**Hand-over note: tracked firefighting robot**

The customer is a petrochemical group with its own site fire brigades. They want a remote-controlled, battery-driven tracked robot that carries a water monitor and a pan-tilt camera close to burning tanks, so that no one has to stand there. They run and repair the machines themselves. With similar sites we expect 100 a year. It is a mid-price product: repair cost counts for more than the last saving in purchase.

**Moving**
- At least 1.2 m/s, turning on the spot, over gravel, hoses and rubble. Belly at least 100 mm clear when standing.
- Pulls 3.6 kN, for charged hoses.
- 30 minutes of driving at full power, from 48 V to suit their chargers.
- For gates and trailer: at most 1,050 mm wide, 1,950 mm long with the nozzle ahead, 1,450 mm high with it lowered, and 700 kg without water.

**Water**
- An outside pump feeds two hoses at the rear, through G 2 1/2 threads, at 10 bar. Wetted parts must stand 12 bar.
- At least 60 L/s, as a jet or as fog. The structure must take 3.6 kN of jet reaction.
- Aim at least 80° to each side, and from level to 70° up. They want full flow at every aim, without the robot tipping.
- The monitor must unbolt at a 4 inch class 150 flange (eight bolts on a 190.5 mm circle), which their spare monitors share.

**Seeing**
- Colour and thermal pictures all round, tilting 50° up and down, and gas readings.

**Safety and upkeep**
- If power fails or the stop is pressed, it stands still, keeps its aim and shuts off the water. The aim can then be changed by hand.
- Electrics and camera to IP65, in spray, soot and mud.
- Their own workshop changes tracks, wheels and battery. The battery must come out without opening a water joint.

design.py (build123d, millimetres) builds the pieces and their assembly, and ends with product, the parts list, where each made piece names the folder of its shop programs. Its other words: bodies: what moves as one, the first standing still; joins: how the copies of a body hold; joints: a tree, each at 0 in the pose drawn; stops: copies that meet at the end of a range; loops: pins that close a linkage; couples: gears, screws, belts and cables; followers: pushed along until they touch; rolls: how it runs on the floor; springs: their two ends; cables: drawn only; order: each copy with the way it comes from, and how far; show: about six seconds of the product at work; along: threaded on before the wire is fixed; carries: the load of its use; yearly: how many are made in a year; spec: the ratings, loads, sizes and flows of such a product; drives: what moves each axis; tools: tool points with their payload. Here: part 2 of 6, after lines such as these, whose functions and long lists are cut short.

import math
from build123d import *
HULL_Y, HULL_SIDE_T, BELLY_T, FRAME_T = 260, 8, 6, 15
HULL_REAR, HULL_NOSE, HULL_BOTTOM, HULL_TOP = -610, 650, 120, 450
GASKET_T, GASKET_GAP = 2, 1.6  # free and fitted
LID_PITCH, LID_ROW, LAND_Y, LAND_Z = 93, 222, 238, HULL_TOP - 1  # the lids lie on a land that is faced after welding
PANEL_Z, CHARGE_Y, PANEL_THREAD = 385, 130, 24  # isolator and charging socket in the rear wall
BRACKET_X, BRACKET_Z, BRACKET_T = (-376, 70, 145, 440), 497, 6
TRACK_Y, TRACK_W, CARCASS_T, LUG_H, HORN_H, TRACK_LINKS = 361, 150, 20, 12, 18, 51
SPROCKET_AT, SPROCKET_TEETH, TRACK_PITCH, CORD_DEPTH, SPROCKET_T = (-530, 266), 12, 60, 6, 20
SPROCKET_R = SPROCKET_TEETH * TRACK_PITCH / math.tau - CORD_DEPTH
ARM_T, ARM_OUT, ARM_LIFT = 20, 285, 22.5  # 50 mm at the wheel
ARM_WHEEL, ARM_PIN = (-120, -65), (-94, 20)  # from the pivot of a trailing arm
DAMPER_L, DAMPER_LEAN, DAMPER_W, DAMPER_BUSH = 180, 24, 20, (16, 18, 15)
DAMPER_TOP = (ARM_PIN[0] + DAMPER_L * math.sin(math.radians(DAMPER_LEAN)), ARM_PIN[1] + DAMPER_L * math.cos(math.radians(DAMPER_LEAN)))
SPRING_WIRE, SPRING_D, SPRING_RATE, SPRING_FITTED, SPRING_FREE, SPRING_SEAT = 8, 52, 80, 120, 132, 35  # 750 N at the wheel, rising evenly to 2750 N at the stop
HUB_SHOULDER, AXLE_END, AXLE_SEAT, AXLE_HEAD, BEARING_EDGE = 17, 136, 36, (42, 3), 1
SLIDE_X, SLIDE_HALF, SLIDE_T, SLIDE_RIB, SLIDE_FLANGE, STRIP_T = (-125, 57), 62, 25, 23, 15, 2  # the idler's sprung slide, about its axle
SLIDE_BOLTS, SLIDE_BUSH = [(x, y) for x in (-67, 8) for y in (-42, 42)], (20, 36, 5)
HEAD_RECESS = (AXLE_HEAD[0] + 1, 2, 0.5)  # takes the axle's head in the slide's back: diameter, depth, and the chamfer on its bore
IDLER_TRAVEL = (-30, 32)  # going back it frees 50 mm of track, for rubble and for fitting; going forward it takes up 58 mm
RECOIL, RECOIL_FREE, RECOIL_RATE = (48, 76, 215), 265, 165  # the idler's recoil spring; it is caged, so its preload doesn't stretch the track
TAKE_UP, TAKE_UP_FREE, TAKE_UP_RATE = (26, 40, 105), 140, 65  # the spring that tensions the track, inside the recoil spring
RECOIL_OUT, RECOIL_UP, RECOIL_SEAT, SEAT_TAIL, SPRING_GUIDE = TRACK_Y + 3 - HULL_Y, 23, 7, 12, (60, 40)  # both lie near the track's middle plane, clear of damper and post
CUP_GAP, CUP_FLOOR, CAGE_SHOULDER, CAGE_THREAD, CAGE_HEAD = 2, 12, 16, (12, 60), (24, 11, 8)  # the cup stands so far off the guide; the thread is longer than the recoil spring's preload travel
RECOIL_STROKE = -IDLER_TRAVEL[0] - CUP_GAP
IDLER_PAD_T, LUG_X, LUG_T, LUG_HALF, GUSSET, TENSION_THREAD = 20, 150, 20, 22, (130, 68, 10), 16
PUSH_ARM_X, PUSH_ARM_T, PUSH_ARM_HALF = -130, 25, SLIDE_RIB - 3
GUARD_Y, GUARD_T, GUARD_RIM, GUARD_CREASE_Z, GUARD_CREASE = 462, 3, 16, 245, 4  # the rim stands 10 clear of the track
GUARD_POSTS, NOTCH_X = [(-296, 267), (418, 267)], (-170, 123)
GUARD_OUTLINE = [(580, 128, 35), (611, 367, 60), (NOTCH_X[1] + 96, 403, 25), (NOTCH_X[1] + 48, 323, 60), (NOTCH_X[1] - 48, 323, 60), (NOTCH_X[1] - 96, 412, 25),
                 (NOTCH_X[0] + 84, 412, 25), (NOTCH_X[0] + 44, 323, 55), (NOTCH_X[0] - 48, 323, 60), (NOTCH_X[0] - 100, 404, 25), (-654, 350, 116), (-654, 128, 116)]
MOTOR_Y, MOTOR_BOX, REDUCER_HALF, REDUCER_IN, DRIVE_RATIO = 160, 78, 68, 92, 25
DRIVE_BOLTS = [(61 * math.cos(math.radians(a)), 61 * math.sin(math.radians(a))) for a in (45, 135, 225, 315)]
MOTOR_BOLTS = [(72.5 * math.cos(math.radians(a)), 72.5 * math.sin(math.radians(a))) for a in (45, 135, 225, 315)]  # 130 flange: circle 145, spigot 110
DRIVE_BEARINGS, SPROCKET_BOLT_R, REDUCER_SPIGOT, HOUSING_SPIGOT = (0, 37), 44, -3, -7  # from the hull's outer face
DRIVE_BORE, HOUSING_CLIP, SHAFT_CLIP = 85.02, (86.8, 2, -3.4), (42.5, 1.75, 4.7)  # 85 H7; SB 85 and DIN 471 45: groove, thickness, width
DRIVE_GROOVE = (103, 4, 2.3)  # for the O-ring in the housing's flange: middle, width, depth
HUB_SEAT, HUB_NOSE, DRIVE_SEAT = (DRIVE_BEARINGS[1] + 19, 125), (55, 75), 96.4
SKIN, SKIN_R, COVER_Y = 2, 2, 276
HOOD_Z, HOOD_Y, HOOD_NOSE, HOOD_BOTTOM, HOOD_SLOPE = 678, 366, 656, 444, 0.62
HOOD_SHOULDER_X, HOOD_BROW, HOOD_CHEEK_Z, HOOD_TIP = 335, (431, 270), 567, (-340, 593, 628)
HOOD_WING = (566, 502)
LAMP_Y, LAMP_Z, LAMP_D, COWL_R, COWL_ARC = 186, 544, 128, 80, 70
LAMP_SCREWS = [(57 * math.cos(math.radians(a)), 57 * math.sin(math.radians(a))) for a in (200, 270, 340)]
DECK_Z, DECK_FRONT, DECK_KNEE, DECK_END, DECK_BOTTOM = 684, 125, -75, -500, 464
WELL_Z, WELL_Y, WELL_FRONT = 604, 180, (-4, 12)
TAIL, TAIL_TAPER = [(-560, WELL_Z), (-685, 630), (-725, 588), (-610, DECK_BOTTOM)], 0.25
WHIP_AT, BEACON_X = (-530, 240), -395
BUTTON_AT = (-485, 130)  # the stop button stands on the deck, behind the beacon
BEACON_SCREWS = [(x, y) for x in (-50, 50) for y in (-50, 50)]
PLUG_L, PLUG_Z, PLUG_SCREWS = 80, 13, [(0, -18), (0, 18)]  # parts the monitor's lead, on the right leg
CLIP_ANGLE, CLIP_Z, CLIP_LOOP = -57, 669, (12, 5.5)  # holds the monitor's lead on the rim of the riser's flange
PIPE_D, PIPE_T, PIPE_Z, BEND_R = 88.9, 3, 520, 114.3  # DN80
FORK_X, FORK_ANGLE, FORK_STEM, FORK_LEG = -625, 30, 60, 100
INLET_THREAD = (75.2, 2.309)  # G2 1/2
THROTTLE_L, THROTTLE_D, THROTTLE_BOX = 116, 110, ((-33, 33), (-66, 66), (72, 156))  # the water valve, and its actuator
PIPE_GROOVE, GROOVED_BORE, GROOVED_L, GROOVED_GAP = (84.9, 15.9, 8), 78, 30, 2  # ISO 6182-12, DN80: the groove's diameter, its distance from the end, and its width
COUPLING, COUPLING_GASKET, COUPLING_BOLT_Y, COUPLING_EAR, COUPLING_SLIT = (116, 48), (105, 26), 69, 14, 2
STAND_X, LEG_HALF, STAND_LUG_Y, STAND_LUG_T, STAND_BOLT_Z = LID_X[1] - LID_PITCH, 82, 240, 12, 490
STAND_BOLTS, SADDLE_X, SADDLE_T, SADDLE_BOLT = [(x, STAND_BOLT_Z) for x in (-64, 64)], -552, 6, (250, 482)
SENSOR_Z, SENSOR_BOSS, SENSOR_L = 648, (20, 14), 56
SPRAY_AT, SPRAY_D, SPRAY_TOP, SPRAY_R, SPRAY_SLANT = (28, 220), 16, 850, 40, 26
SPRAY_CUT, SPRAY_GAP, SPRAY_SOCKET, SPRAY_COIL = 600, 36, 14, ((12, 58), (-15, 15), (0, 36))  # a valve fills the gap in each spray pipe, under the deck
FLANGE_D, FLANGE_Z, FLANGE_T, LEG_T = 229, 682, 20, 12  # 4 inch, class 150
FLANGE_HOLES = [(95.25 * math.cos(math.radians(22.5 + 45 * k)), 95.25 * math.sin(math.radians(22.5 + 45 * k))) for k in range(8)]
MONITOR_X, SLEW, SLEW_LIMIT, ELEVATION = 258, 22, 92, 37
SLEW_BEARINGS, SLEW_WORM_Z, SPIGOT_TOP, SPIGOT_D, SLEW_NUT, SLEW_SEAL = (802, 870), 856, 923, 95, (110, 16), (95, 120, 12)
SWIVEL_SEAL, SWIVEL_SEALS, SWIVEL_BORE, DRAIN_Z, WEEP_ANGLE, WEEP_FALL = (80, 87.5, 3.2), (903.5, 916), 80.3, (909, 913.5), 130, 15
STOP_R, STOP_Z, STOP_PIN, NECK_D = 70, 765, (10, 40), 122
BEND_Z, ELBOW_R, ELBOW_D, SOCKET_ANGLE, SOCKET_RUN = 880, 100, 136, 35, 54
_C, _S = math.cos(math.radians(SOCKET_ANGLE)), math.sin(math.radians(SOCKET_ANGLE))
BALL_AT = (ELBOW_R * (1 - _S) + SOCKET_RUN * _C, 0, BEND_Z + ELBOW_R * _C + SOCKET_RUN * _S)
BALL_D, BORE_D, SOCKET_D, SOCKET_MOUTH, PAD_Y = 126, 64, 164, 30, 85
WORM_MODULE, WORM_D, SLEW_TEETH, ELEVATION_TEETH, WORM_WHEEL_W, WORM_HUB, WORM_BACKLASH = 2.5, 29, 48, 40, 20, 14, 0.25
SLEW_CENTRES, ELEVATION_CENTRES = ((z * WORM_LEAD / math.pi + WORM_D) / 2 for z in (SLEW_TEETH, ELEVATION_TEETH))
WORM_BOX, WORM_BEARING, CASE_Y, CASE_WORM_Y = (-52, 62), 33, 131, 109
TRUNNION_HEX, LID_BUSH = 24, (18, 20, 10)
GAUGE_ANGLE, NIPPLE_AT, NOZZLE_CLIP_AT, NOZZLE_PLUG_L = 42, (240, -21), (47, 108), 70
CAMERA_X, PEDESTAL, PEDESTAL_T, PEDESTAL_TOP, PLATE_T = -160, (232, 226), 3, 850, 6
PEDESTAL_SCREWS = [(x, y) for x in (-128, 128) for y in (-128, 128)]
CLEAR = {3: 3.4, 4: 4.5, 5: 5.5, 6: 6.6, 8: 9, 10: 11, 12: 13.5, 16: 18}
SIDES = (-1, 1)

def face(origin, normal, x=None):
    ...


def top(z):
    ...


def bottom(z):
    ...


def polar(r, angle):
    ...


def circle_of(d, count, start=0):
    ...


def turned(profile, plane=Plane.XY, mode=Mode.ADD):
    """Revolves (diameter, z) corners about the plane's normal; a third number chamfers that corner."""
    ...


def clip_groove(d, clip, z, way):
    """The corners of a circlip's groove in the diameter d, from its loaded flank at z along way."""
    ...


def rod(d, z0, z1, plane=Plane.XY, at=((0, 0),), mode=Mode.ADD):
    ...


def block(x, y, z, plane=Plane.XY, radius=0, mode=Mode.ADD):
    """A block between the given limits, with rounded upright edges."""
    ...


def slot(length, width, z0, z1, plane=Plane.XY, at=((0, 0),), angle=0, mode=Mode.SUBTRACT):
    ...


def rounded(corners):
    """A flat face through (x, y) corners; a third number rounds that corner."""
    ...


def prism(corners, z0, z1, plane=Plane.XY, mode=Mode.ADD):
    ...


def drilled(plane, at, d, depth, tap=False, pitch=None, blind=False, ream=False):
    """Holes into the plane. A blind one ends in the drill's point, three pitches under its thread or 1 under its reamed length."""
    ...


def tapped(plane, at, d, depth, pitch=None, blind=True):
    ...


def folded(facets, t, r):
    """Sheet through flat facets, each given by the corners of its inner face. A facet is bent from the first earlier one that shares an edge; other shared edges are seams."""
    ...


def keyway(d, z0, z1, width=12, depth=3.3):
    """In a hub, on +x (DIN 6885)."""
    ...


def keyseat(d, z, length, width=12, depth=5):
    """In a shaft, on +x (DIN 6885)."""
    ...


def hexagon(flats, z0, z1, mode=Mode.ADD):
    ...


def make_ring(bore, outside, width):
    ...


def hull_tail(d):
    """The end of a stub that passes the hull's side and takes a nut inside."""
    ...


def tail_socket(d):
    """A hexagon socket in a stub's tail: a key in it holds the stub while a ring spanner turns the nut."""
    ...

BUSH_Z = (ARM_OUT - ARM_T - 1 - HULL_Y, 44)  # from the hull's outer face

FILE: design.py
def make_pivot_pin():
    """The bush closes by 0.03 when it is pressed in, which leaves 0.07 of play; the groove is packed with grease."""
    low, middle, high = BUSH_Z[0] - 0.2, sum(BUSH_Z) / 2, BUSH_Z[1] + 0.2
    with BuildPart() as pin:
        turned([*hull_tail(20), (38, 0), (38, low), (27.9, low), (27.9, middle - 3), (26.5, middle - 3), (26.5, middle + 3), (27.9, middle + 3), (27.9, high, 1), (0, high)])
        tapped(top(high), [(0, 0)], 10, 19)
        tail_socket(20)
    return pin.part


def make_pivot_bush():
    with BuildPart() as bush:
        turned([(28, BUSH_Z[0], 0.5), (36.04, BUSH_Z[0], 0.8), (36.04, ARM_OUT - HULL_Y), (42, ARM_OUT - HULL_Y), (42, BUSH_Z[1], 1), (28, BUSH_Z[1], 0.5)])
    return bush.part


def make_pivot_washer():
    with BuildPart() as washer:
        rod(38, 0, 4)
        rod(CLEAR[10], 0, 4, mode=Mode.SUBTRACT)
    return washer.part


def make_swing_arm():
    (wx, wz), (px, pz) = ARM_WHEEL, ARM_PIN
    with BuildPart() as arm:
        prism([(110, 20, 30), (px - 13, pz + 20, 19), (wx - 61, wz - 65, 30)], 0, ARM_T)
        rod(AXLE_SEAT, 0, ARM_T, at=[(0, 0), ARM_WHEEL], mode=Mode.SUBTRACT)  # the pivot's bush takes the same bore
        drilled(top(ARM_T), [ARM_PIN], 20, ARM_T, ream=True)
    return arm.part


def damper_journal(shank):
    """Carries a damper's eye, in one piece with its shank; the screw in its end only keeps the eye on. z runs from the hull's outer face."""
    root, d = ARM_OUT - HULL_Y, DAMPER_BUSH[0] - 0.04
    turned([*shank, (d, root), (d, root + DAMPER_W, 0.8), (0, root + DAMPER_W)])
    tapped(top(root + DAMPER_W), [(0, 0)], 8, 12)


def make_damper_post():
    with BuildPart() as post:
        damper_journal([*hull_tail(20), (38, 0), (38, 6), (26, 12), (26, ARM_OUT - HULL_Y, 0.5)])
        tail_socket(20)
    return post.part


def make_damper_pin():
    """Pressed into the arm from behind, up to its head."""
    root = ARM_OUT - HULL_Y
    with BuildPart() as pin:
        damper_journal([(0, root - ARM_T - 2.5), (25, root - ARM_T - 2.5, 0.5), (25, root - ARM_T), (20.05, root - ARM_T), (20.05, root, 0.8)])
    return pin.part


def swung(point, lift):
    """Where a point of a swing arm lies when the arm has lifted."""
    return Vector(point).rotate(Axis.Z, -lift)


DAMPER_STROKE = DAMPER_L - (swung(ARM_PIN, ARM_LIFT) - Vector(DAMPER_TOP)).length


def damper_eye(z):
    rod(30, -DAMPER_W / 2 + 0.2, DAMPER_W / 2 - 0.2, face((0, 0, z), (0, 1, 0)))
    rod(DAMPER_BUSH[1] - 0.03, -DAMPER_W, DAMPER_W, face((0, 0, z), (0, 1, 0)), mode=Mode.SUBTRACT)


def make_damper_body():
    """z runs from the lower eye to the upper one."""
    seat, lip = SPRING_SEAT + SPRING_FITTED, SPRING_SEAT + 10 + DAMPER_STROKE
    with BuildPart() as body:
        turned([(12.1, lip), (32, lip, 2), (32, seat), (SPRING_D, seat), (SPRING_D, seat + 5), (18, seat + 7), (18, DAMPER_L - 10), (0, DAMPER_L - 10),
                (0, seat - 4), (24.1, seat - 4), (24.1, lip + 14), (12.1, lip + 14)])
        damper_eye(DAMPER_L)
    return body.part


def make_damper_rod():
    """Its collar is the travel stop."""
    piston = SPRING_SEAT + 24 + DAMPER_STROKE
    with BuildPart() as shaft:
        turned([(0, 10), (18, 10), (18, SPRING_SEAT - 5), (SPRING_D, SPRING_SEAT - 3), (SPRING_D, SPRING_SEAT), (32, SPRING_SEAT), (32, SPRING_SEAT + 10), (12, SPRING_SEAT + 10),
                (12, piston), (24, piston), (24, piston + 15), (0, piston + 15)])
        damper_eye(0)
    return shaft.part


def make_spring():
    return make_ring(SPRING_D - 2 * SPRING_WIRE, SPRING_D, SPRING_FITTED)


SLOT_ENDS = (SLIDE_BOLTS[0][0] - IDLER_TRAVEL[1], SLIDE_BOLTS[-1][0] - IDLER_TRAVEL[0])
SLIDE_SLOT, SLIDE_SLOTS = (SLOT_ENDS[1] - SLOT_ENDS[0] + SLIDE_BUSH[0], SLIDE_BUSH[0] + 0.2), [(sum(SLOT_ENDS) / 2, y) for _, y in SLIDE_BOLTS[:2]]


def slide_blank():
    """Its tail carries the push arm, and passes the side plate's post."""
    block(SLIDE_X, (-SLIDE_HALF, SLIDE_HALF), (0, SLIDE_T), radius=8)
    prism([(PUSH_ARM_X, -PUSH_ARM_HALF), (SLIDE_X[0], -SLIDE_RIB), (SLIDE_X[0], SLIDE_RIB), (PUSH_ARM_X, PUSH_ARM_HALF)], 0, SLIDE_T)


def make_idler_slide():
    """Runs, greased, on two bronze strips and under four flanged bushes; the ends of its slots stop it on the bushes, both ways.
    To fit the track, a jacking screw in the upper M8 hole bears on the bush and draws the slide back."""
    recess, deep, lead = HEAD_RECESS
    with BuildPart() as slide:
        slide_blank()
        for s in SIDES:
            block(SLIDE_X, sorted((s * SLIDE_RIB, s * SLIDE_HALF)), (SLIDE_FLANGE, SLIDE_T), mode=Mode.SUBTRACT)
        slot(*SLIDE_SLOT, 0, SLIDE_T, at=SLIDE_SLOTS)
        turned([(0, 0), (recess, 0), (recess, deep), (AXLE_SEAT, deep, lead), (AXLE_SEAT, SLIDE_T), (0, SLIDE_T)], mode=Mode.SUBTRACT)
        tapped(face((SLIDE_X[0], 0, SLIDE_FLANGE / 2), (-1, 0, 0)), [(y, 0) for _, y in SLIDE_SLOTS], 8, 17, blind=False)
    return slide.part


def make_push_arm():
    """Stands on the slide's rib behind the idler, so that spring and track pull in one plane; its root is welded through. y points out of the robot."""
    reach, half = RECOIL_OUT - STRIP_T - SLIDE_T, PUSH_ARM_HALF
    with BuildPart() as arm:
        prism([(-half, 0), (half, 0), (RECOIL_UP + 28, reach + 24, 20), (RECOIL_UP - 20, reach + 24, 20)], -PUSH_ARM_T / 2, PUSH_ARM_T / 2)
        drilled(top(PUSH_ARM_T / 2), [(RECOIL_UP, reach)], SEAT_TAIL, PUSH_ARM_T, ream=True)
    return arm.part


def make_slide_strip():
    holes = [(x, 0) for x, _ in SLIDE_BOLTS[::2]]
    with BuildPart() as wear:
        block((SLIDE_X[0], holes[1][0] + 20), (-19, 19), (0, STRIP_T), radius=4)
        rod(SLIDE_BUSH[0] + 0.3, 0, STRIP_T, at=holes, mode=Mode.SUBTRACT)
    return wear.part


BUSH_NECK = STRIP_T + SLIDE_FLANGE + 0.2


def make_slide_bush():
    """Its bolt clamps it on the hull, and leaves the slide free."""
    d, flange, t = SLIDE_BUSH
    with BuildPart() as bush:
        turned([(12.5, 0), (d, 0, 0.3), (d, BUSH_NECK), (flange, BUSH_NECK, 0.5), (flange, BUSH_NECK + t, 1), (12.5, BUSH_NECK + t)])
    return bush.part


RECOIL_ENDS = (CUP_GAP + RECOIL_SEAT, CUP_GAP + RECOIL_SEAT + RECOIL[2])  # forward from the guide's face
CUP_END, CAGE_L = TAKE_UP[2] + CUP_FLOOR, CUP_FLOOR + RECOIL_STROKE


def make_spring_guide():
    """Slips over the tension screw, against its nuts. These set the gap to the recoil cup, with the robot standing on its tracks."""
    (d, long), pilot, hole = SPRING_GUIDE, TAKE_UP[0] - 1, TENSION_THREAD + 0.2
    with BuildPart() as guide:
        turned([(hole, -RECOIL_SEAT), (d, -RECOIL_SEAT, 0.5), (d, 0, 0.5), (pilot, 0), (pilot, long, 2), (hole, long)])
    return guide.part


def make_recoil_cup():
    """Holds the take-up spring, in grease. When the track pulls the idler back, its flange lands on the guide, and the recoil spring's preload holds the idler there."""
    bore, wall, flange = TAKE_UP[1] + 1, RECOIL[0] - 1, RECOIL[1]
    with BuildPart() as cup:
        turned([(bore, CUP_GAP, 1), (flange, CUP_GAP, 0.5), (flange, RECOIL_ENDS[0], 0.5), (wall, RECOIL_ENDS[0]), (wall, CUP_END, 3), (0, CUP_END), (0, TAKE_UP[2]), (bore, TAKE_UP[2])])
        drilled(top(CUP_END), [(0, 0)], CAGE_SHOULDER + 0.2, CUP_FLOOR)
    return cup.part


def make_spring_seat():
    """Its tail is pressed into the push arm, and its pilot takes the shoulder screw that cages the recoil spring."""
    (bore, d, _), tail, nose = RECOIL, SEAT_TAIL + 0.04, CUP_END + RECOIL_STROKE - RECOIL_ENDS[1]
    with BuildPart() as seat:
        turned([(0, nose), (bore - 1, nose, 3), (bore - 1, 0), (d, 0, 0.5), (d, RECOIL_SEAT, 0.5), (tail, RECOIL_SEAT), (tail, RECOIL_SEAT + 12, 0.8), (0, RECOIL_SEAT + 12)])
        tapped(bottom(nose), [(0, 0)], CAGE_THREAD[0], CAGE_THREAD[1] + 3)
    return seat.part


def make_recoil_screw():
    """Like an ISO 7379 shoulder screw, but with a longer thread, which holds until the recoil spring is slack."""
    (d, long), (head, high, key) = CAGE_THREAD, CAGE_HEAD
    with BuildPart() as screw:
        turned([(0, -CAGE_L - long), (d, -CAGE_L - long, 1), (d, -CAGE_L), (CAGE_SHOULDER, -CAGE_L), (CAGE_SHOULDER, 0), (head, 0), (head, high, 1), (0, high)])
        hexagon(key, high / 2, high, Mode.SUBTRACT)
    return screw.part


def make_guard_post():
    with BuildPart() as post:
        turned([*hull_tail(12), (22, 0), (22, GUARD_Y - HULL_Y, 0.8), (0, GUARD_Y - HULL_Y)])
        tapped(top(GUARD_Y - HULL_Y), [(0, 0)], 8, 16)
        tail_socket(12)
    return post.part


def guard_crease(side):
    """The side plate's inner face, creased along its length, as (y, z) corners."""
    return [(side * GUARD_Y, 450), (side * GUARD_Y, GUARD_CREASE_Z), (side * (GUARD_Y - 145 * math.tan(math.radians(GUARD_CREASE))), GUARD_CREASE_Z - 145)]


def side_plate(side):
    crease = guard_crease(side)
    folded([[(-700, *a), (-700, *b), (700, *b), (700, *a)][::-side] for a, b in zip(crease, crease[1:])], GUARD_T, 3)
    prism(GUARD_OUTLINE, -500, 500, Plane.XZ, Mode.INTERSECT)
    rod(CLEAR[8], -500, 500, Plane.XZ, GUARD_POSTS, Mode.SUBTRACT)


def side_rim(side):
    """A rolled strip behind the side plate's edge, open along the bottom."""
    outline, inside = rounded(GUARD_OUTLINE), side * (GUARD_Y - GUARD_RIM)
    extrude(Plane.XZ * Face(outline.outer_wire(), [outline.outer_wire().offset_2d(-SKIN)]), 500, both=True)
    block((GUARD_OUTLINE[-1][0] + GUARD_OUTLINE[-1][2] + 20, GUARD_OUTLINE[0][0] - 55), (-500, 500), (100, 150), mode=Mode.SUBTRACT)
    prism([*guard_crease(side), (inside, 100), (inside, 450)], -700, 700, Plane.YZ, Mode.INTERSECT)


def make_right_side_plate():
    with BuildPart() as plate:
        side_plate(-1)
    return plate.part


def make_left_side_plate():
    with BuildPart() as plate:
        side_plate(1)
    return plate.part


def make_right_side_rim():
    with BuildPart() as rim:
        side_rim(-1)
    return rim.part


def make_left_side_rim():
    with BuildPart() as rim:
        side_rim(1)
    return rim.part


# ================================================================ Track drives: z runs outward from the hull's outer face
REDUCER_Z, MOTOR_AXIS_Z = (REDUCER_IN - HULL_Y, -HULL_SIDE_T), MOTOR_Y - HULL_Y
SHAFT_IN, SHAFT_KEYS = REDUCER_Z[0] + 40, ((-75, 70), (90, 63))
HUB_FLANGE = TRACK_Y - SPROCKET_T / 2 - HULL_Y


def make_sprocket():
    step, tip = 360 / SPROCKET_TEETH, SPROCKET_R + 15
    with BuildPart() as sprocket:
        rod(2 * SPROCKET_R, 0, SPROCKET_T)
        for k in range(SPROCKET_TEETH):
            prism([(SPROCKET_R - 4, -14), (SPROCKET_R + 6, -11.5, 20), (tip, -5, 3), (tip, 5, 3), (SPROCKET_R + 6, 11.5, 20), (SPROCKET_R - 4, 14)], 0, SPROCKET_T, Plane.XY.rotated((0, 0, k * step)))
        rod(64.5, 0, SPROCKET_T, mode=Mode.SUBTRACT)
        rod(30, 0, SPROCKET_T, at=circle_of(152, 6, 30), mode=Mode.SUBTRACT)
        drilled(top(SPROCKET_T), circle_of(2 * SPROCKET_BOLT_R, 6), 10.5, SPROCKET_T)
    return sprocket.part


def make_sprocket_hub():
    """Pressed on and keyed. The end bolt clamps its nose on the outer bearing's inner ring, and the lip seal runs on that nose."""
    with BuildPart() as hub:
        turned([(40, HUB_SEAT[0], 1), (HUB_NOSE[0], HUB_SEAT[0], 1), HUB_NOSE, (64, HUB_NOSE[1], 1), (64, HUB_FLANGE - 12), (112, HUB_FLANGE - 12, 1), (112, HUB_FLANGE, 1), (64, HUB_FLANGE), (64, HUB_SEAT[1], 1), (40, HUB_SEAT[1], 1)])
        keyway(40, *HUB_SEAT)
        tapped(top(HUB_FLANGE), circle_of(2 * SPROCKET_BOLT_R, 6), 10, 12, blind=False)
    return hub.part


def make_end_plate():
    with BuildPart() as plate:
        rod(56, 0, 6)
        rod(CLEAR[12], 0, 6, mode=Mode.SUBTRACT)
    return plate.part


def make_drive_shaft():
    first, second = DRIVE_BEARINGS
    with BuildPart() as shaft:
        turned([(0, SHAFT_IN), (39.94, SHAFT_IN, 1), (39.94, first - 6), (45.01, first - 6, 1), *clip_groove(45.01, SHAFT_CLIP, first, -1)[::-1], (45.01, first + 19), (53, first + 19), (53, second),
                (45.01, second), (45.01, HUB_SEAT[0] - 0.5, 1), (40.04, HUB_SEAT[0] - 0.5), (40.04, HUB_SEAT[1] - 1, 1), (0, HUB_SEAT[1] - 1)])
        for z, length in SHAFT_KEYS:
            keyseat(40, z, length)
        tapped(top(HUB_SEAT[1] - 1), [(0, 0)], 12, 22)
    return shaft.part


def make_drive_housing():
    """Two 6209 bearings and a 55 x 72 x 8 lip seal. The outer bearing is held between shoulder and circlip; the inner one floats, so the hull's thickness loads neither.
    An O-ring in the flange seals on the hull's face."""
    (middle, width, deep), second, end = DRIVE_GROOVE, DRIVE_BEARINGS[1], DRIVE_BEARINGS[1] + 19
    with BuildPart() as housing:
        turned([(DRIVE_BORE, HOUSING_SPIGOT, 0.8), (DRIVE_SEAT - 0.2, HOUSING_SPIGOT, 0.8), (DRIVE_SEAT - 0.2, 0), (146, 0, 1), (146, 12, 1), (102, 12), (102, 72, 2), (72, 72, 0.8), (72, end),
                (DRIVE_BORE, end), *clip_groove(DRIVE_BORE, HOUSING_CLIP, second, -1)])
        turned([(middle - width, 0), (middle + width, 0), (middle + width, deep), (middle - width, deep)], mode=Mode.SUBTRACT)
        drilled(top(12), DRIVE_BOLTS, CLEAR[10], 12)
    return housing.part


def motor_face(x):
    return face((x, 0, MOTOR_AXIS_Z), (1, 0, 0))


def make_reducer_case():
    with BuildPart() as case:
        block((-REDUCER_HALF, REDUCER_HALF), (-REDUCER_HALF, REDUCER_HALF), REDUCER_Z, radius=8)
        turned([(70, -HULL_SIDE_T), (84.98, -HULL_SIDE_T), (84.98, REDUCER_SPIGOT, 0.5), (70, REDUCER_SPIGOT)])
        turned([(0, REDUCER_Z[0] + 20), (60.1, REDUCER_Z[0] + 20), (60.1, -130), (70, -130), (70, -70), (60.1, -70), (60.1, 0), (0, 0)], mode=Mode.SUBTRACT)
        turned([(0, -REDUCER_HALF), (37, -REDUCER_HALF), (37, -26.2), (50, -26.2), (50, -16), (40.1, -16), (40.1, -6), (110.05, -6), (110.05, 0), (0, 0)], motor_face(REDUCER_HALF), Mode.SUBTRACT)
        tapped(top(-HULL_SIDE_T), DRIVE_BOLTS, 10, 18)
        tapped(motor_face(REDUCER_HALF), MOTOR_BOLTS, 8, 14)
    return case.part


def make_reducer_output():
    with BuildPart() as sleeve:
        turned([(40, REDUCER_Z[0] + 21), (60, REDUCER_Z[0] + 21), (60, -129.8), (69, -129.8), (69, -70.2), (60, -70.2), (60, -9), (40, -9)])
        keyway(40, REDUCER_Z[0], 0)
    return sleeve.part


def make_reducer_input():
    """z runs along the motor, from its flange."""
    with BuildPart() as sleeve:
        turned([(0, -32.5), (36, -32.5), (36, -26), (49, -26), (49, -16.2), (40, -16.2), (40, -6.5), (24, -6.5), (24, -30), (0, -30)])
        keyway(24, -30, 0, 8)
    return sleeve.part


def make_motor_stator():
    with BuildPart() as stator:
        block((-65, 65), (-65, 65), (0, 12), radius=10)
        turned([(0, -5), (110, -5), (110, 12), (120, 12), (120, 200, 3), (0, 200)])
        block((-MOTOR_BOX, MOTOR_BOX), (-25, 25), (130, 180), radius=4)
        turned([(0, -5), (25.1, -5), (25.1, 25), (66, 25), (66, 180), (25.1, 180), (25.1, 200), (0, 200)], mode=Mode.SUBTRACT)
        rod(CLEAR[8], 0, 12, at=MOTOR_BOLTS, mode=Mode.SUBTRACT)
    return stator.part


def make_motor_rotor():
    with BuildPart() as rotor:
        turned([(0, -29), (24, -29, 1), (24, -5), (25, -5), (25, 25.2), (64, 25.2), (64, 179.8), (25, 179.8), (25, 206), (84, 206), (84, 214), (12, 214), (12, 255), (0, 255)])
        block((8, 15), (-4, 4), (-27, -8))
    return rotor.part


def make_motor_brake():
    with BuildPart() as brake:
        turned([(86, 200), (112, 200), (112, 238, 2), (12.4, 238), (12.4, 214.3), (86, 214.3)])
    return brake.part


def make_motor_encoder():
    with BuildPart() as encoder:
        turned([(12.4, 238), (58, 238), (58, 262, 3), (0, 262), (0, 256), (12.4, 256)])
    return encoder.part


# ================================================================ Hood and deck
def slope_z(x):
    return HOOD_Z - HOOD_SLOPE * (x - HOOD_BROW[0])


def wing_z(x):
    return HOOD_TIP[1] + (HOOD_WING[1] - HOOD_TIP[1]) * (x - HOOD_TIP[0]) / (HOOD_WING[0] - HOOD_TIP[0])


SLOPE = face((HOOD_NOSE, 0, slope_z(HOOD_NOSE)), (HOOD_SLOPE, 0, 1), (1, 0, -HOOD_SLOPE))
NOSE_TOP = slope_z(HOOD_NOSE) + SKIN / SLOPE.z_dir.Z
CHEEK_X = HOOD_BROW[0] + (HOOD_Z - HOOD_CHEEK_Z) / HOOD_SLOPE
CHEEK_Y = HOOD_Y - (CHEEK_X - HOOD_WING[0])
WING_Y = COVER_Y + SKIN + 1
CLIP = face((MONITOR_X + polar(FLANGE_D / 2, CLIP_ANGLE)[0], polar(FLANGE_D / 2, CLIP_ANGLE)[1], CLIP_Z), (*polar(1, CLIP_ANGLE), 0), (0, 0, 1))
MONITOR_LEAD = tuple(CLIP.from_local_coords((0, *CLIP_LOOP)))[:2]


def make_hood_top():
    """Top, front slope and the two shoulders that run back beside the deck. Its notch is open to the rear, so the hood slides off forward under the monitor."""
    lip = HOOD_NOSE - SKIN * SLOPE.z_dir.X
    half = [(DECK_FRONT + 3, WING_Y), (DECK_KNEE, WING_Y), (DECK_KNEE, HOOD_Y), (HOOD_SHOULDER_X, HOOD_Y), HOOD_BROW]
    front = [HOOD_BROW, (CHEEK_X, CHEEK_Y), (lip, COVER_Y + HOOD_NOSE - lip)]
    facets = [[(x, -y, HOOD_Z) for x, y in half] + [(x, y, HOOD_Z) for x, y in half[::-1]], [(x, -y, slope_z(x)) for x, y in front] + [(x, y, slope_z(x)) for x, y in front[::-1]]]
    for s in SIDES:
        for a, b in (((DECK_KNEE, HOOD_Z), (HOOD_TIP[0], HOOD_TIP[2])), ((HOOD_TIP[0], HOOD_TIP[2]), HOOD_TIP[:2])):
            facets.append([(a[0], s * WING_Y, a[1]), (a[0], s * HOOD_Y, a[1]), (b[0], s * HOOD_Y, b[1]), (b[0], s * WING_Y, b[1])])
    with BuildPart() as hood:
        folded(facets, SKIN, SKIN_R)
        slot(2 * (MONITOR_X - DECK_FRONT) + FLANGE_D + 3, FLANGE_D + 3, HOOD_Z, HOOD_Z + SKIN, at=[(DECK_FRONT, 0)])
        rod(16, HOOD_Z, HOOD_Z + SKIN, at=[MONITOR_LEAD], mode=Mode.SUBTRACT)
        for s in SIDES:
            block((-68, 20), (s * LAMP_Y - 56, s * LAMP_Y + 56), (-1, SKIN + 1), SLOPE, 8, Mode.SUBTRACT)
    return hood.part


def hood_side(s):
    """Flank, cheek, nose corner and the floor of the wing over the track."""
    wing, cheek, tip = (HOOD_WING[0], s * HOOD_Y, HOOD_WING[1]), (HOOD_WING[0], s * HOOD_Y, HOOD_CHEEK_Z), (HOOD_TIP[0], s * HOOD_Y, HOOD_TIP[1])
    shoulder, corner, inner = (HOOD_SHOULDER_X, s * HOOD_Y, HOOD_Z), (CHEEK_X, s * CHEEK_Y, HOOD_CHEEK_Z), HOOD_NOSE + COVER_Y - WING_Y
    toe = (inner, s * WING_Y, wing_z(inner))
    folded([[tip, wing, cheek, shoulder, (DECK_KNEE, s * HOOD_Y, HOOD_Z), (HOOD_TIP[0], s * HOOD_Y, HOOD_TIP[2])][::-s],
            [shoulder, cheek, corner, (HOOD_BROW[0], s * HOOD_BROW[1], HOOD_Z)],
            [wing, toe, (inner, s * WING_Y, slope_z(inner)), corner, cheek],
            [tip, wing, toe, (HOOD_TIP[0], s * WING_Y, HOOD_TIP[1])]], SKIN, SKIN_R)


def make_right_hood_side():
    with BuildPart() as side:
        hood_side(-1)
    return side.part


def make_left_hood_side():
    with BuildPart() as side:
        hood_side(1)
    return side.part


def make_hood_skirt():
    """Drawn in x and z."""
    with BuildPart() as skirt:
        prism([(DECK_FRONT + 3, HOOD_BOTTOM, 4), (HOOD_NOSE, HOOD_BOTTOM), (HOOD_NOSE, slope_z(HOOD_NOSE) - 0.5), (DECK_FRONT + 3, wing_z(DECK_FRONT) + 8)], 0, WING_Y - COVER_Y)
        rod(7, 0, WING_Y - COVER_Y, at=[(x, BRACKET_Z) for x in BRACKET_X[2:]], mode=Mode.SUBTRACT)
    return skirt.part


def cowl_section(r):
    """Foot, tangent point and crown of a lamp cowl, about the lamp's axis."""
    y, z = polar(r, 90 - COWL_ARC)
    low = NOSE_TOP - LAMP_Z
    return (y + (z - low) / math.tan(math.radians(COWL_ARC)), low), (y, z), (0, r)


def make_hood_nose():
    """Drawn in y and z."""
    foot, tangent, _ = cowl_section(COWL_R + SKIN)
    with BuildPart() as nose:
        block((-WING_Y, WING_Y), (HOOD_BOTTOM, NOSE_TOP), (0, SKIN))
        for s in SIDES:
            lamp = face((s * LAMP_Y, LAMP_Z, 0), (0, 0, 1))
            rod(2 * (COWL_R + SKIN), 0, SKIN, lamp)
            prism([foot, tangent, (-tangent[0], tangent[1]), (-foot[0], foot[1])], 0, SKIN, lamp)
            rod(101, 0, SKIN, lamp, mode=Mode.SUBTRACT)
            rod(CLEAR[4], 0, SKIN, lamp, LAMP_SCREWS, Mode.SUBTRACT)
    return nose.part


def make_lamp_cowl():
    """A rolled brow with flat flanks, cut to the hood's slope; its origin is the lamp's centre on the nose."""
    foot, tangent, crown = cowl_section(COWL_R)
    back = lambda z: (foot[1] - z) / HOOD_SLOPE
    stub = (foot[0] + (tangent[0] - foot[0]) * 0.1, foot[1] + (tangent[1] - foot[1]) * 0.1)
    brow = Face.extrude(Edge.make_three_point_arc((0, tangent[0], tangent[1]), (0, *crown), (0, -tangent[0], tangent[1])), (-200, 0, 0))
    brow = split(brow, face((0, 0, foot[1]), (HOOD_SLOPE, 0, 1), (1, 0, -HOOD_SLOPE)), Keep.BOTH).faces().sort_by(Axis.X)[-1]
    with BuildPart() as cowl:
        add(Solid.thicken(brow, SKIN if brow.normal_at().Z > 0 else -SKIN))
        for s in SIDES:
            flank = [(0, s * stub[0], stub[1]), (back(stub[1]), s * stub[0], stub[1]), (back(tangent[1]), s * tangent[0], tangent[1]), (0, s * tangent[0], tangent[1])]
            extrude(Face(Wire.make_polygon(flank)), SKIN, dir=(0, s * tangent[0], tangent[1]))
    return cowl.part


def make_headlight():
    with BuildPart() as lamp:
        turned([(0, -48), (100, -48, 6), (100, 0), (LAMP_D, 0), (LAMP_D, 10, 2), (114, 10), (114, 8), (0, 8)])
        for spot in circle_of(54, 4):
            turned([(0, 8), (40, 8), (10, -8), (0, -8)], face((*spot, 0), (0, 0, 1)), Mode.SUBTRACT)
        tapped(bottom(0), [(x, -y) for x, y in LAMP_SCREWS], 4, 7.5, blind=False)
    return lamp.part

def make_headlight_lens():
    with BuildPart() as lens:
        with BuildSketch(Plane.XZ):
            with BuildLine():
                Polyline((0, 19), (0, 8), (57, 8), (57, 11))
                TangentArc((0, 19), (57, 11), tangent=(1, 0))
            make_face()
        revolve(axis=Axis.Z)
    return lens.part


def tail_y(x):
    return COVER_Y - TAIL_TAPER * max(TAIL[0][0] - x, 0)


def deck_facets(*path):
    return [[(a[0], -tail_y(a[0]), a[1]), (a[0], tail_y(a[0]), a[1]), (b[0], tail_y(b[0]), b[1]), (b[0], -tail_y(b[0]), b[1])] for a, b in zip(path, path[1:])]


def make_deck_floor():
    """Front wall and floor of the well, and the top of the tail."""
    facets = deck_facets((WELL_FRONT[1], DECK_Z - 0.4), (WELL_FRONT[0], WELL_Z), *TAIL[:3])
    with BuildPart() as floor:
        folded([facets[1], facets[0], *facets[2:]], SKIN, SKIN_R)
        for d, spots in ((10, [(CAMERA_X + x, y) for x, y in PEDESTAL_SCREWS]), (60, [(CAMERA_X - 60, 70)]), (CLEAR[6], [(BEACON_X + x, y) for x, y in BEACON_SCREWS]),
                         (30, [(BEACON_X, 0)]), (PANEL_THREAD + 0.5, [BUTTON_AT]), (12.5, [(WHIP_AT[0], s * WHIP_AT[1]) for s in SIDES])):
            rod(d, WELL_Z, WELL_Z + SKIN, at=spots, mode=Mode.SUBTRACT)
    return floor.part


def make_tail_plate():
    """Closes the tail from below."""
    under = Plane((TAIL[3][0], 0, TAIL[3][1]), x_dir=(0, 1, 0), z_dir=(TAIL[2][1] - TAIL[3][1], 0, TAIL[3][0] - TAIL[2][0]))
    with BuildPart() as plate:
        folded(deck_facets(*TAIL[2:]), SKIN, SKIN_R)
        block((-135, 135), (-30, 142), (-SKIN - 1, 1), under, 25, Mode.SUBTRACT)  # way for the inlets
    return plate.part


def make_deck_rim():
    half = [(WELL_FRONT[1] - 2, WELL_Y), (DECK_KNEE, WELL_Y), (DECK_KNEE, COVER_Y), (DECK_FRONT, COVER_Y)]
    legs = [[(DECK_KNEE, s * WELL_Y, DECK_Z), (DECK_KNEE, s * COVER_Y, DECK_Z), (DECK_END, s * COVER_Y, WELL_Z + SKIN), (DECK_END, s * WELL_Y, WELL_Z + SKIN)] for s in SIDES]
    lip = [(DECK_FRONT, y, z) for y, z in ((-COVER_Y, DECK_Z), (COVER_Y, DECK_Z), (COVER_Y, DECK_Z - 18), (-COVER_Y, DECK_Z - 18))]
    with BuildPart() as rim:
        folded([[(x, -y, DECK_Z) for x, y in half] + [(x, y, DECK_Z) for x, y in half[::-1]], *legs, lip], SKIN, SKIN_R)
        rod(SPRAY_D + 6, DECK_Z, DECK_Z + SKIN, at=[(SPRAY_AT[0], s * SPRAY_AT[1]) for s in SIDES], mode=Mode.SUBTRACT)
    return rim.part


def make_well_wall():
    """Drawn in x and z."""
    floor, toe = WELL_Z + SKIN, 3 * (DECK_KNEE - DECK_END) / (DECK_Z - WELL_Z - SKIN)
    with BuildPart() as wall:
        prism([(DECK_END + toe, floor), (WELL_FRONT[0] - 2, floor, 3), (WELL_FRONT[1] - 2.4, DECK_Z), (DECK_KNEE, DECK_Z), (DECK_END + toe, floor + 3)], 0, SKIN)
    return wall.part


def deck_side(s):
    at = lambda x, z: (x, s * tail_y(x), z)
    flank = [(TAIL[0][0], DECK_BOTTOM), (DECK_FRONT, DECK_BOTTOM), (DECK_FRONT, DECK_Z), (DECK_KNEE, DECK_Z), (DECK_END, WELL_Z + SKIN), TAIL[0]]
    folded([[at(*p) for p in flank][::-s], [at(*p) for p in (*TAIL, flank[0])]], SKIN, SKIN_R)
    rod(7, -300, 300, Plane.XZ, [(x, BRACKET_Z) for x in BRACKET_X[:2]], Mode.SUBTRACT)


def make_right_deck_side():
    with BuildPart() as side:
        deck_side(-1)
    return side.part


def make_left_deck_side():
    with BuildPart() as side:
        deck_side(1)
    return side.part


def make_beacon_body():
    """Flameproof sounder with its horn to the right, and its terminal box, under a bolted cover, to the rear."""
    horn, box = face((0, 0, 52), (0, -1, 0)), face((0, 0, 52), (-1, 0, 0))
    with BuildPart() as body:
        block((-60, 60), (-60, 60), (0, 6), radius=10)
        turned([(0, 6), (116, 6), (116, 92), (128, 94), (128, 102), (126, 103), (128, 104), (128, 112, 2), (0, 112)])
        turned([(0, 40), (62, 40), (64, 68), (72, 68, 1), (72, 76, 1), (66, 76), (70, 92), (70, 100, 1), (54, 100), (50, 88), (18, 88), (16, 99, 1), (0, 99)], horn)
        for a in (0, 60, 120):
            slot(56, 4, 88, 98, horn, angle=a, mode=Mode.ADD)
        turned([(0, 40), (60, 40), (60, 74), (76, 74), (76, 81), (74, 82), (76, 83), (76, 90, 2), (0, 90)], box)
        rod(9, 90, 95, box, circle_of(60, 4, 45))
        rod(CLEAR[6], 0, 6, at=BEACON_SCREWS, mode=Mode.SUBTRACT)
    return body.part


def make_beacon_dome():
    with BuildPart() as dome:
        rod(96, 112, 194)
        fillet(dome.edges().sort_by(Axis.Z)[-1], 40)
    return dome.part


def make_beacon_guard():
    with BuildPart() as guard:
        with BuildSketch(Plane.XZ) as hoop:
            with Locations((0, 112)):
                RectangleRounded(124, 220, 50)
                RectangleRounded(117, 213, 46.5, mode=Mode.SUBTRACT)
                Rectangle(130, 120, align=(Align.CENTER, Align.MAX), mode=Mode.SUBTRACT)
        for a in (15, 75, 135):
            extrude(hoop.sketch.rotate(Axis.Z, a), 1.75, both=True)
        for z in (140, 166):
            turned([(119, z), (127, z, 1), (127, z + 3.5, 1), (119, z + 3.5)])
    return guard.part


def make_whip_antenna():
    with BuildPart() as whip:
        turned([(0, -14), (12, -14), (12, 0), (24, 0), (24, 8), (14, 14), (12, 60), (4, 66), (4, 278), (9, 280), (9, 328), (3, 330), (3, 690), (0, 690)])
    return whip.part


# ================================================================ Waterway
THROTTLE_X = MONITOR_X - BEND_R - GROOVED_L - GROOVED_GAP - THROTTLE_L / 2
PIPE_X = (FORK_X + FORK_STEM, THROTTLE_X - THROTTLE_L / 2 - GROOVED_GAP - GROOVED_L)
RISER_Z = (PIPE_Z + BEND_R, FLANGE_Z - 6)
SPRAY_RUN, SPRAY_X = SPRAY_AT[1] / math.cos(math.radians(SPRAY_SLANT)), SPRAY_AT[0] - SPRAY_AT[1] * math.tan(math.radians(SPRAY_SLANT))
NIPPLE_L, VALVE_L = 55, 80
COUPLING_BOLTS = [(0, s * COUPLING_BOLT_Y) for s in SIDES]


def make_main_pipe():
    """Along z, from the fork; the spray branches leave to both sides, slanting forward."""
    ahead, aside = polar(1, 90 - SPRAY_SLANT)
    with BuildPart() as pipe:
        turned([(PIPE_D - 2 * PIPE_T, 0), (PIPE_D, 0), (PIPE_D, PIPE_X[1] - PIPE_X[0]), (PIPE_D - 2 * PIPE_T, PIPE_X[1] - PIPE_X[0])])
        for s in SIDES:
            drilled(face((0, 0, SPRAY_X - PIPE_X[0]), (0, s * aside, ahead)).offset(PIPE_D / 2 + 10), [(0, 0)], SPRAY_D + 0.2, 16)
    return pipe.part


def pipe_groove(end, way):
    """The corners of a grooved pipe end, from the end inward along way."""
    floor, seat, width = PIPE_GROOVE
    near, far = end + way * seat, end + way * (seat + width)
    return [(PIPE_D, end, 0.8), (PIPE_D, near), (floor, near), (floor, far), (PIPE_D, far)]


def make_grooved_end():
    """z runs from its free end to its weld."""
    with BuildPart() as end:
        turned([(GROOVED_BORE, 0), *pipe_groove(0, 1), (PIPE_D, GROOVED_L), (PIPE_D - 2 * PIPE_T, GROOVED_L), (GROOVED_BORE, GROOVED_L - 5)])
    return end.part


def make_coupling_half():
    """Along x. Its keys grip the grooves of both ends; with two couplings open, the valve lifts out."""
    (d, width), (room, long), ear = COUPLING, COUPLING_GASKET, COUPLING_BOLT_Y + 12
    with BuildPart() as half:
        turned([(0, -width / 2), (d, -width / 2, 7), (d, width / 2, 7), (0, width / 2)], Plane.YZ)
        block((-13, 13), (-ear, ear), (0, COUPLING_EAR), radius=10)
        for bore, span in ((PIPE_GROOVE[0], width), (PIPE_D + 0.6, 2 * PIPE_GROOVE[1] + GROOVED_GAP), (room, long + 1)):
            rod(bore, -span / 2, span / 2, Plane.YZ, mode=Mode.SUBTRACT)
        rod(CLEAR[10], 0, COUPLING_EAR, at=COUPLING_BOLTS, mode=Mode.SUBTRACT)
        split(bisect_by=top(COUPLING_SLIT / 2))
    return half.part


def make_coupling_gasket():
    """The water in its hollow presses both lips on the pipe. It is drawn free."""
    (room, long), lips = COUPLING_GASKET, PIPE_D - 2
    with BuildPart() as gasket:
        turned([(lips, -long / 2), (room + 1.5, -long / 2), (room + 1.5, long / 2), (lips, long / 2), (lips, 6), (lips + 10, 6), (lips + 10, -6), (lips, -6)], Plane.YZ)
    return gasket.part


def make_riser():
    with BuildPart() as riser:
        add(make_ring(PIPE_D - 2 * PIPE_T, PIPE_D, RISER_Z[1] - RISER_Z[0]))
        drilled(face((PIPE_D / 2, 0, SENSOR_Z - RISER_Z[0]), (1, 0, 0)), [(0, 0)], 15, 5)
    return riser.part


def make_sensor_boss():
    d, high = SENSOR_BOSS
    with BuildPart() as boss:
        turned([(0, -PIPE_T), (14.8, -PIPE_T, 0.5), (14.8, 0), (d, 0), (d, high, 0.8), (0, high)])
        tapped(top(high), [(0, 0)], 10, high + PIPE_T, 1, blind=False)
    return boss.part


def make_pressure_sensor():
    with BuildPart() as sensor:
        turned([(0, -9), (10, -9, 0.6), (10, 0), (19, 0), (19, SENSOR_L - 12, 1), (12, SENSOR_L - 12), (12, SENSOR_L), (0, SENSOR_L)])
        hexagon(19, 0, 8)
    return sensor.part


def make_valve_body():
    """About the disc's centre, with the pipe along x and the actuator on top."""
    half, bore, low = THROTTLE_L / 2, GROOVED_BORE, THROTTLE_BOX[2][0]
    with BuildPart() as body:
        turned([(0, -half), *pipe_groove(-half, 1), (PIPE_D, -22), (THROTTLE_D, -18), (THROTTLE_D, 18), (PIPE_D, 22), *pipe_groove(half, -1)[::-1], (0, half)], Plane.YZ)
        rod(32, 0, low)
        block(*THROTTLE_BOX, radius=8)
        rod(bore, -half, half, Plane.YZ, mode=Mode.SUBTRACT)
        rod(12.06, -50.05, low + 30.05, mode=Mode.SUBTRACT)
    return body.part


def make_valve_disc():
    """Drawn open."""
    with BuildPart() as disc:
        Sphere(GROOVED_BORE / 2 - 0.05)
        block((-50, 50), (-4, 4), (-50, 50), mode=Mode.INTERSECT)
        rod(12, -50, THROTTLE_BOX[2][0] + 30)
    return disc.part


def make_pipe_bend():
    with BuildPart() as bend:
        with BuildSketch(Plane.YZ):
            Circle(PIPE_D / 2)
            Circle(PIPE_D / 2 - PIPE_T, mode=Mode.SUBTRACT)
        revolve(axis=Axis((0, 0, BEND_R), (0, -1, 0)), revolution_arc=90)
    return bend.part


def fork_leg(s):
    return face((0, 0, 0), (*polar(1, 180 - s * FORK_ANGLE), 0), (0, 0, 1))


def make_inlet_fork():
    with BuildPart() as fork:
        for d, mode in ((PIPE_D, Mode.ADD), (PIPE_D - 2 * PIPE_T, Mode.SUBTRACT)):
            with BuildPart(mode=Mode.PRIVATE) as half:
                rod(d, -30, FORK_LEG, fork_leg(1))
                mitre = face((0, 0, 0), (*polar(1, 180 - FORK_ANGLE / 2), 0), (0, 0, 1))
                split(bisect_by=mitre)
                add(Solid.make_cylinder(d / 2, FORK_STEM + 30, face((-30, 0, 0), (1, 0, 0), (0, 0, 1))).split(mitre, Keep.BOTTOM))
                split(bisect_by=Plane.ZX)
            add(half.part.fuse(half.part.mirror(Plane.XZ)), mode=mode)
    return fork.part


def make_inlet_nipple():
    d = INLET_THREAD[0]
    with BuildPart() as nipple:
        turned([(PIPE_D - 2 * PIPE_T, 0), (PIPE_D, 0), (PIPE_D, NIPPLE_L - 24), (d - 3.4, NIPPLE_L - 24), (d - 3.4, NIPPLE_L - 19), (d, NIPPLE_L - 19), (d, NIPPLE_L, 1.6), (64, NIPPLE_L), (64, 24)])
    return nipple.part


def make_check_valve():
    """Its flap is left undrawn. The cock underneath, behind the flap, drains the waterway against frost."""
    d = INLET_THREAD[0]
    with BuildPart() as valve:
        turned([(d, 0), (92, 0, 2), (92, 16), (100, 20), (100, 52), (90, 58), (90, VALVE_L - 20), (d, VALVE_L - 20), (d, VALVE_L, 1.5), (64, VALVE_L), (64, 56), (84, 52), (84, 30), (64, 26), (64, 24.5), (d, 24.5)])
        block((30, 58), (-14, 14), (24, 52), radius=5)
        rod(14, 46, 60, face((0, 0, 36), (-1, 0, 0)))
    return valve.part


def make_hose_coupling():
    d = INLET_THREAD[0]
    with BuildPart() as coupling:
        turned([(d, 0), (96, 0, 2), (96, 24, 2), (80, 24), (80, 44), (88, 44), (88, 52), (76, 52), (76, 68), (82, 68), (82, 82, 4), (64, 82), (64, 21), (d, 21)])
        for s in SIDES:
            rod(14, 44, 58, face((0, 0, 12), (s, 0, 0)))
    return coupling.part


def make_riser_flange():
    with BuildPart() as flange:
        rod(FLANGE_D, -FLANGE_T, 0)
        rod(PIPE_D + 0.2, -FLANGE_T, 0, mode=Mode.SUBTRACT)
        tapped(top(0), FLANGE_HOLES, 16, FLANGE_T, blind=False)
        tapped(face(CLIP.origin - (MONITOR_X, 0, FLANGE_Z), CLIP.z_dir, CLIP.x_dir), [(0, 0)], 4, 8)
    return flange.part


LEG_KNEE, LEG_HEAD, LEG_FOOT = (STAND_LUG_Y + STAND_LUG_T + LEG_T, 522), (68, FLANGE_Z - FLANGE_T), HULL_TOP + 7
LEG_FACE = face((30, *((a + b) / 2 for a, b in zip(LEG_KNEE, LEG_HEAD))), (0, LEG_HEAD[1] - LEG_KNEE[1], LEG_KNEE[0] - LEG_HEAD[0]))


def make_monitor_leg():
    """+y points out of the robot. It bridges the front lid to a lug on the frame, and its window lets a driver down to the lid's screw."""
    knee, head = [(s * LEG_HALF, *LEG_KNEE) for s in SIDES], [(-s * 62, *LEG_HEAD) for s in SIDES]
    window = face((0, LID_ROW, LEG_KNEE[1] + (LEG_KNEE[0] - LID_ROW) * LEG_FACE.z_dir.Y / LEG_FACE.z_dir.Z), tuple(LEG_FACE.z_dir))
    with BuildPart() as leg:
        folded([[*knee, *head], [*knee, *[(-s * LEG_HALF, LEG_KNEE[0], LEG_FOOT) for s in SIDES]]], LEG_T, 12)
        drilled(Plane.XZ.offset(LEG_T - LEG_KNEE[0]), STAND_BOLTS, CLEAR[12], LEG_T)
        slot(28, 16, -LEG_T, 0, window, [(0, 4)], 90)
        tapped(LEG_FACE, PLUG_SCREWS, 4, LEG_T, blind=False)
    return leg.part


def make_pipe_saddle():
    """Bridges the rear lid; drawn in y and z."""
    y, z = SADDLE_BOLT
    half = [(y + 16, z - 18, 8), (y + 16, z + 16, 8), (30, PIPE_Z + 62, 20)]
    with BuildPart() as saddle:
        prism(half + [(-u, *rest) for u, *rest in half[::-1]], 0, SADDLE_T)
        rod(PIPE_D + 0.2, 0, SADDLE_T, at=[(0, PIPE_Z)], mode=Mode.SUBTRACT)
        rod(CLEAR[10], 0, SADDLE_T, at=[(s * y, z) for s in SIDES], mode=Mode.SUBTRACT)
    return saddle.part


SPRAY_START = PIPE_D / 2 - 5


def make_spray_pipe():
    """Out along +y from the main pipe's axis, then up."""
    with BuildPart() as pipe:
        with BuildLine() as path:
            FilletPolyline((0, SPRAY_START, 0), (0, SPRAY_RUN, 0), (0, SPRAY_RUN, SPRAY_CUT - PIPE_Z), radius=SPRAY_R)
        with BuildSketch(face((0, SPRAY_START, 0), (0, 1, 0))):
            Circle(SPRAY_D / 2)
            Circle(SPRAY_D / 2 - 3, mode=Mode.SUBTRACT)
        sweep(path=path.line)
    return pipe.part


def make_spray_valve():
    """z runs from the lower pipe's end. Both pipes are cut M16x1.5 and screwed in; the coil points inward, clear of the lids' screws. The plunger is left undrawn."""
    low, high, bore = -SPRAY_SOCKET, SPRAY_GAP + SPRAY_SOCKET, SPRAY_D - 6
    with BuildPart() as valve:
        turned([(SPRAY_D, low), (28, low, 1), (28, high, 1), (SPRAY_D, high), (SPRAY_D, SPRAY_GAP), (bore, SPRAY_GAP), (bore, 0), (SPRAY_D, 0)])
        block(*SPRAY_COIL, radius=3)
    return valve.part


def make_spray_standpipe():
    return make_ring(SPRAY_D - 6, SPRAY_D, SPRAY_TOP - SPRAY_CUT - SPRAY_GAP)


def make_spray_head():
    with BuildPart() as head:
        turned([(16, -12), (21, -12), (21, 22), (17, 26), (17, 30), (21, 34), (21, 40, 1), (0, 40), (0, 32), (8, 32), (8, 0), (16, 0)])
        for a in (0, 60, 120):
            rod(3, -12, 12, face((0, 0, 28), (*polar(1, a), 0), (0, 0, 1)), mode=Mode.SUBTRACT)
    return head.part


# ================================================================ Monitor: x along the slewed heading, z from the floor
SOCKET = Plane(BALL_AT, x_dir=(_S, 0, -_C), z_dir=(_C, 0, _S))  # z out of the socket, y along the trunnions
SLEW_WORM = face((0, -SLEW_CENTRES, SLEW_WORM_Z), (1, 0, 0), (0, 0, 1))
GEAR_CASE = Plane(BALL_AT, x_dir=SOCKET.z_dir, z_dir=(0, 1, 0))
CASE_WORM = face((-ELEVATION_CENTRES, 0, CASE_WORM_Y), (0, 1, 0), (-1, 0, 0))
GAUGE = face((ELBOW_R - polar(ELBOW_R + ELBOW_D / 2 + 8, GAUGE_ANGLE)[0], 0, BEND_Z + polar(ELBOW_R + ELBOW_D / 2 + 8, GAUGE_ANGLE)[1]), (-polar(1, GAUGE_ANGLE)[0], 0, polar(1, GAUGE_ANGLE)[1]), (0, 1, 0))
BASE_FLANGE, BASE_TOP, BASE_RECESS, SPIGOT_FOOT = 698, 778, 691, 703
SPIGOT_RING, SPIGOT_SCREWS = SPIGOT_FOOT + 27, circle_of(84, 8)
NUT_ROOM = (SLEW_NUT[0] + 6, SLEW_BEARINGS[1] + 14 + SLEW_NUT[1] + 1)
NOZZLE_CLIP = face((NOZZLE_CLIP_AT[0], 0, NOZZLE_CLIP_AT[1]), (1, 0, 0), (0, 0, 1))
LID_BOSS = CASE_WORM_Y + WORM_HUB + 0.3
SHAFT_END = LID_BOSS + LID_BUSH[2] - 0.5
SLEW_WHEEL_BORE, SLEW_WHEEL_BOSS = 85.08, 97
SLEW_SEAT, WORM_SEAT = 129.99, 34.98  # K7, a push fit, and M7
COLLAR_SCREWS = (50, 130, 230, 310)


def socket_side(s):
    return Plane(SOCKET.from_local_coords((0, s * PAD_Y, 0)), x_dir=SOCKET.x_dir, z_dir=(0, s, 0))


def radial(plane, angle, r, z):
    """The plane that looks outward from the axis of another, at that angle, radius and height."""
    return Plane(plane.from_local_coords((*polar(r, angle), z)), x_dir=plane.z_dir, z_dir=plane.from_local_coords(polar(1, angle)) - plane.origin)


STOP_SCREWS = [radial(Plane.XY, 180 + s * (SLEW_LIMIT + math.degrees(math.asin((STOP_PIN[0] + 16) / 2 / STOP_R))), NECK_D / 2, STOP_Z) for s in SIDES]
NIPPLE = radial(SOCKET, NIPPLE_AT[0], SOCKET_D / 2, NIPPLE_AT[1])
WORM_NIPPLE = radial(SLEW_WORM, 130, 25, 0)  # under the worm's housing
WEEP = Plane(radial(Plane.XY, WEEP_ANGLE, SWIVEL_SEAL[1] / 2, DRAIN_Z[0] + 1.8).location * Rot(0, -WEEP_FALL, 0))


def make_flange_gasket():
    with BuildPart() as gasket:
        rod(FLANGE_D, 0, GASKET_T)
        rod(PIPE_D, 0, GASKET_T, mode=Mode.SUBTRACT)
        rod(CLEAR[16], 0, GASKET_T, at=FLANGE_HOLES, mode=Mode.SUBTRACT)
    return gasket.part
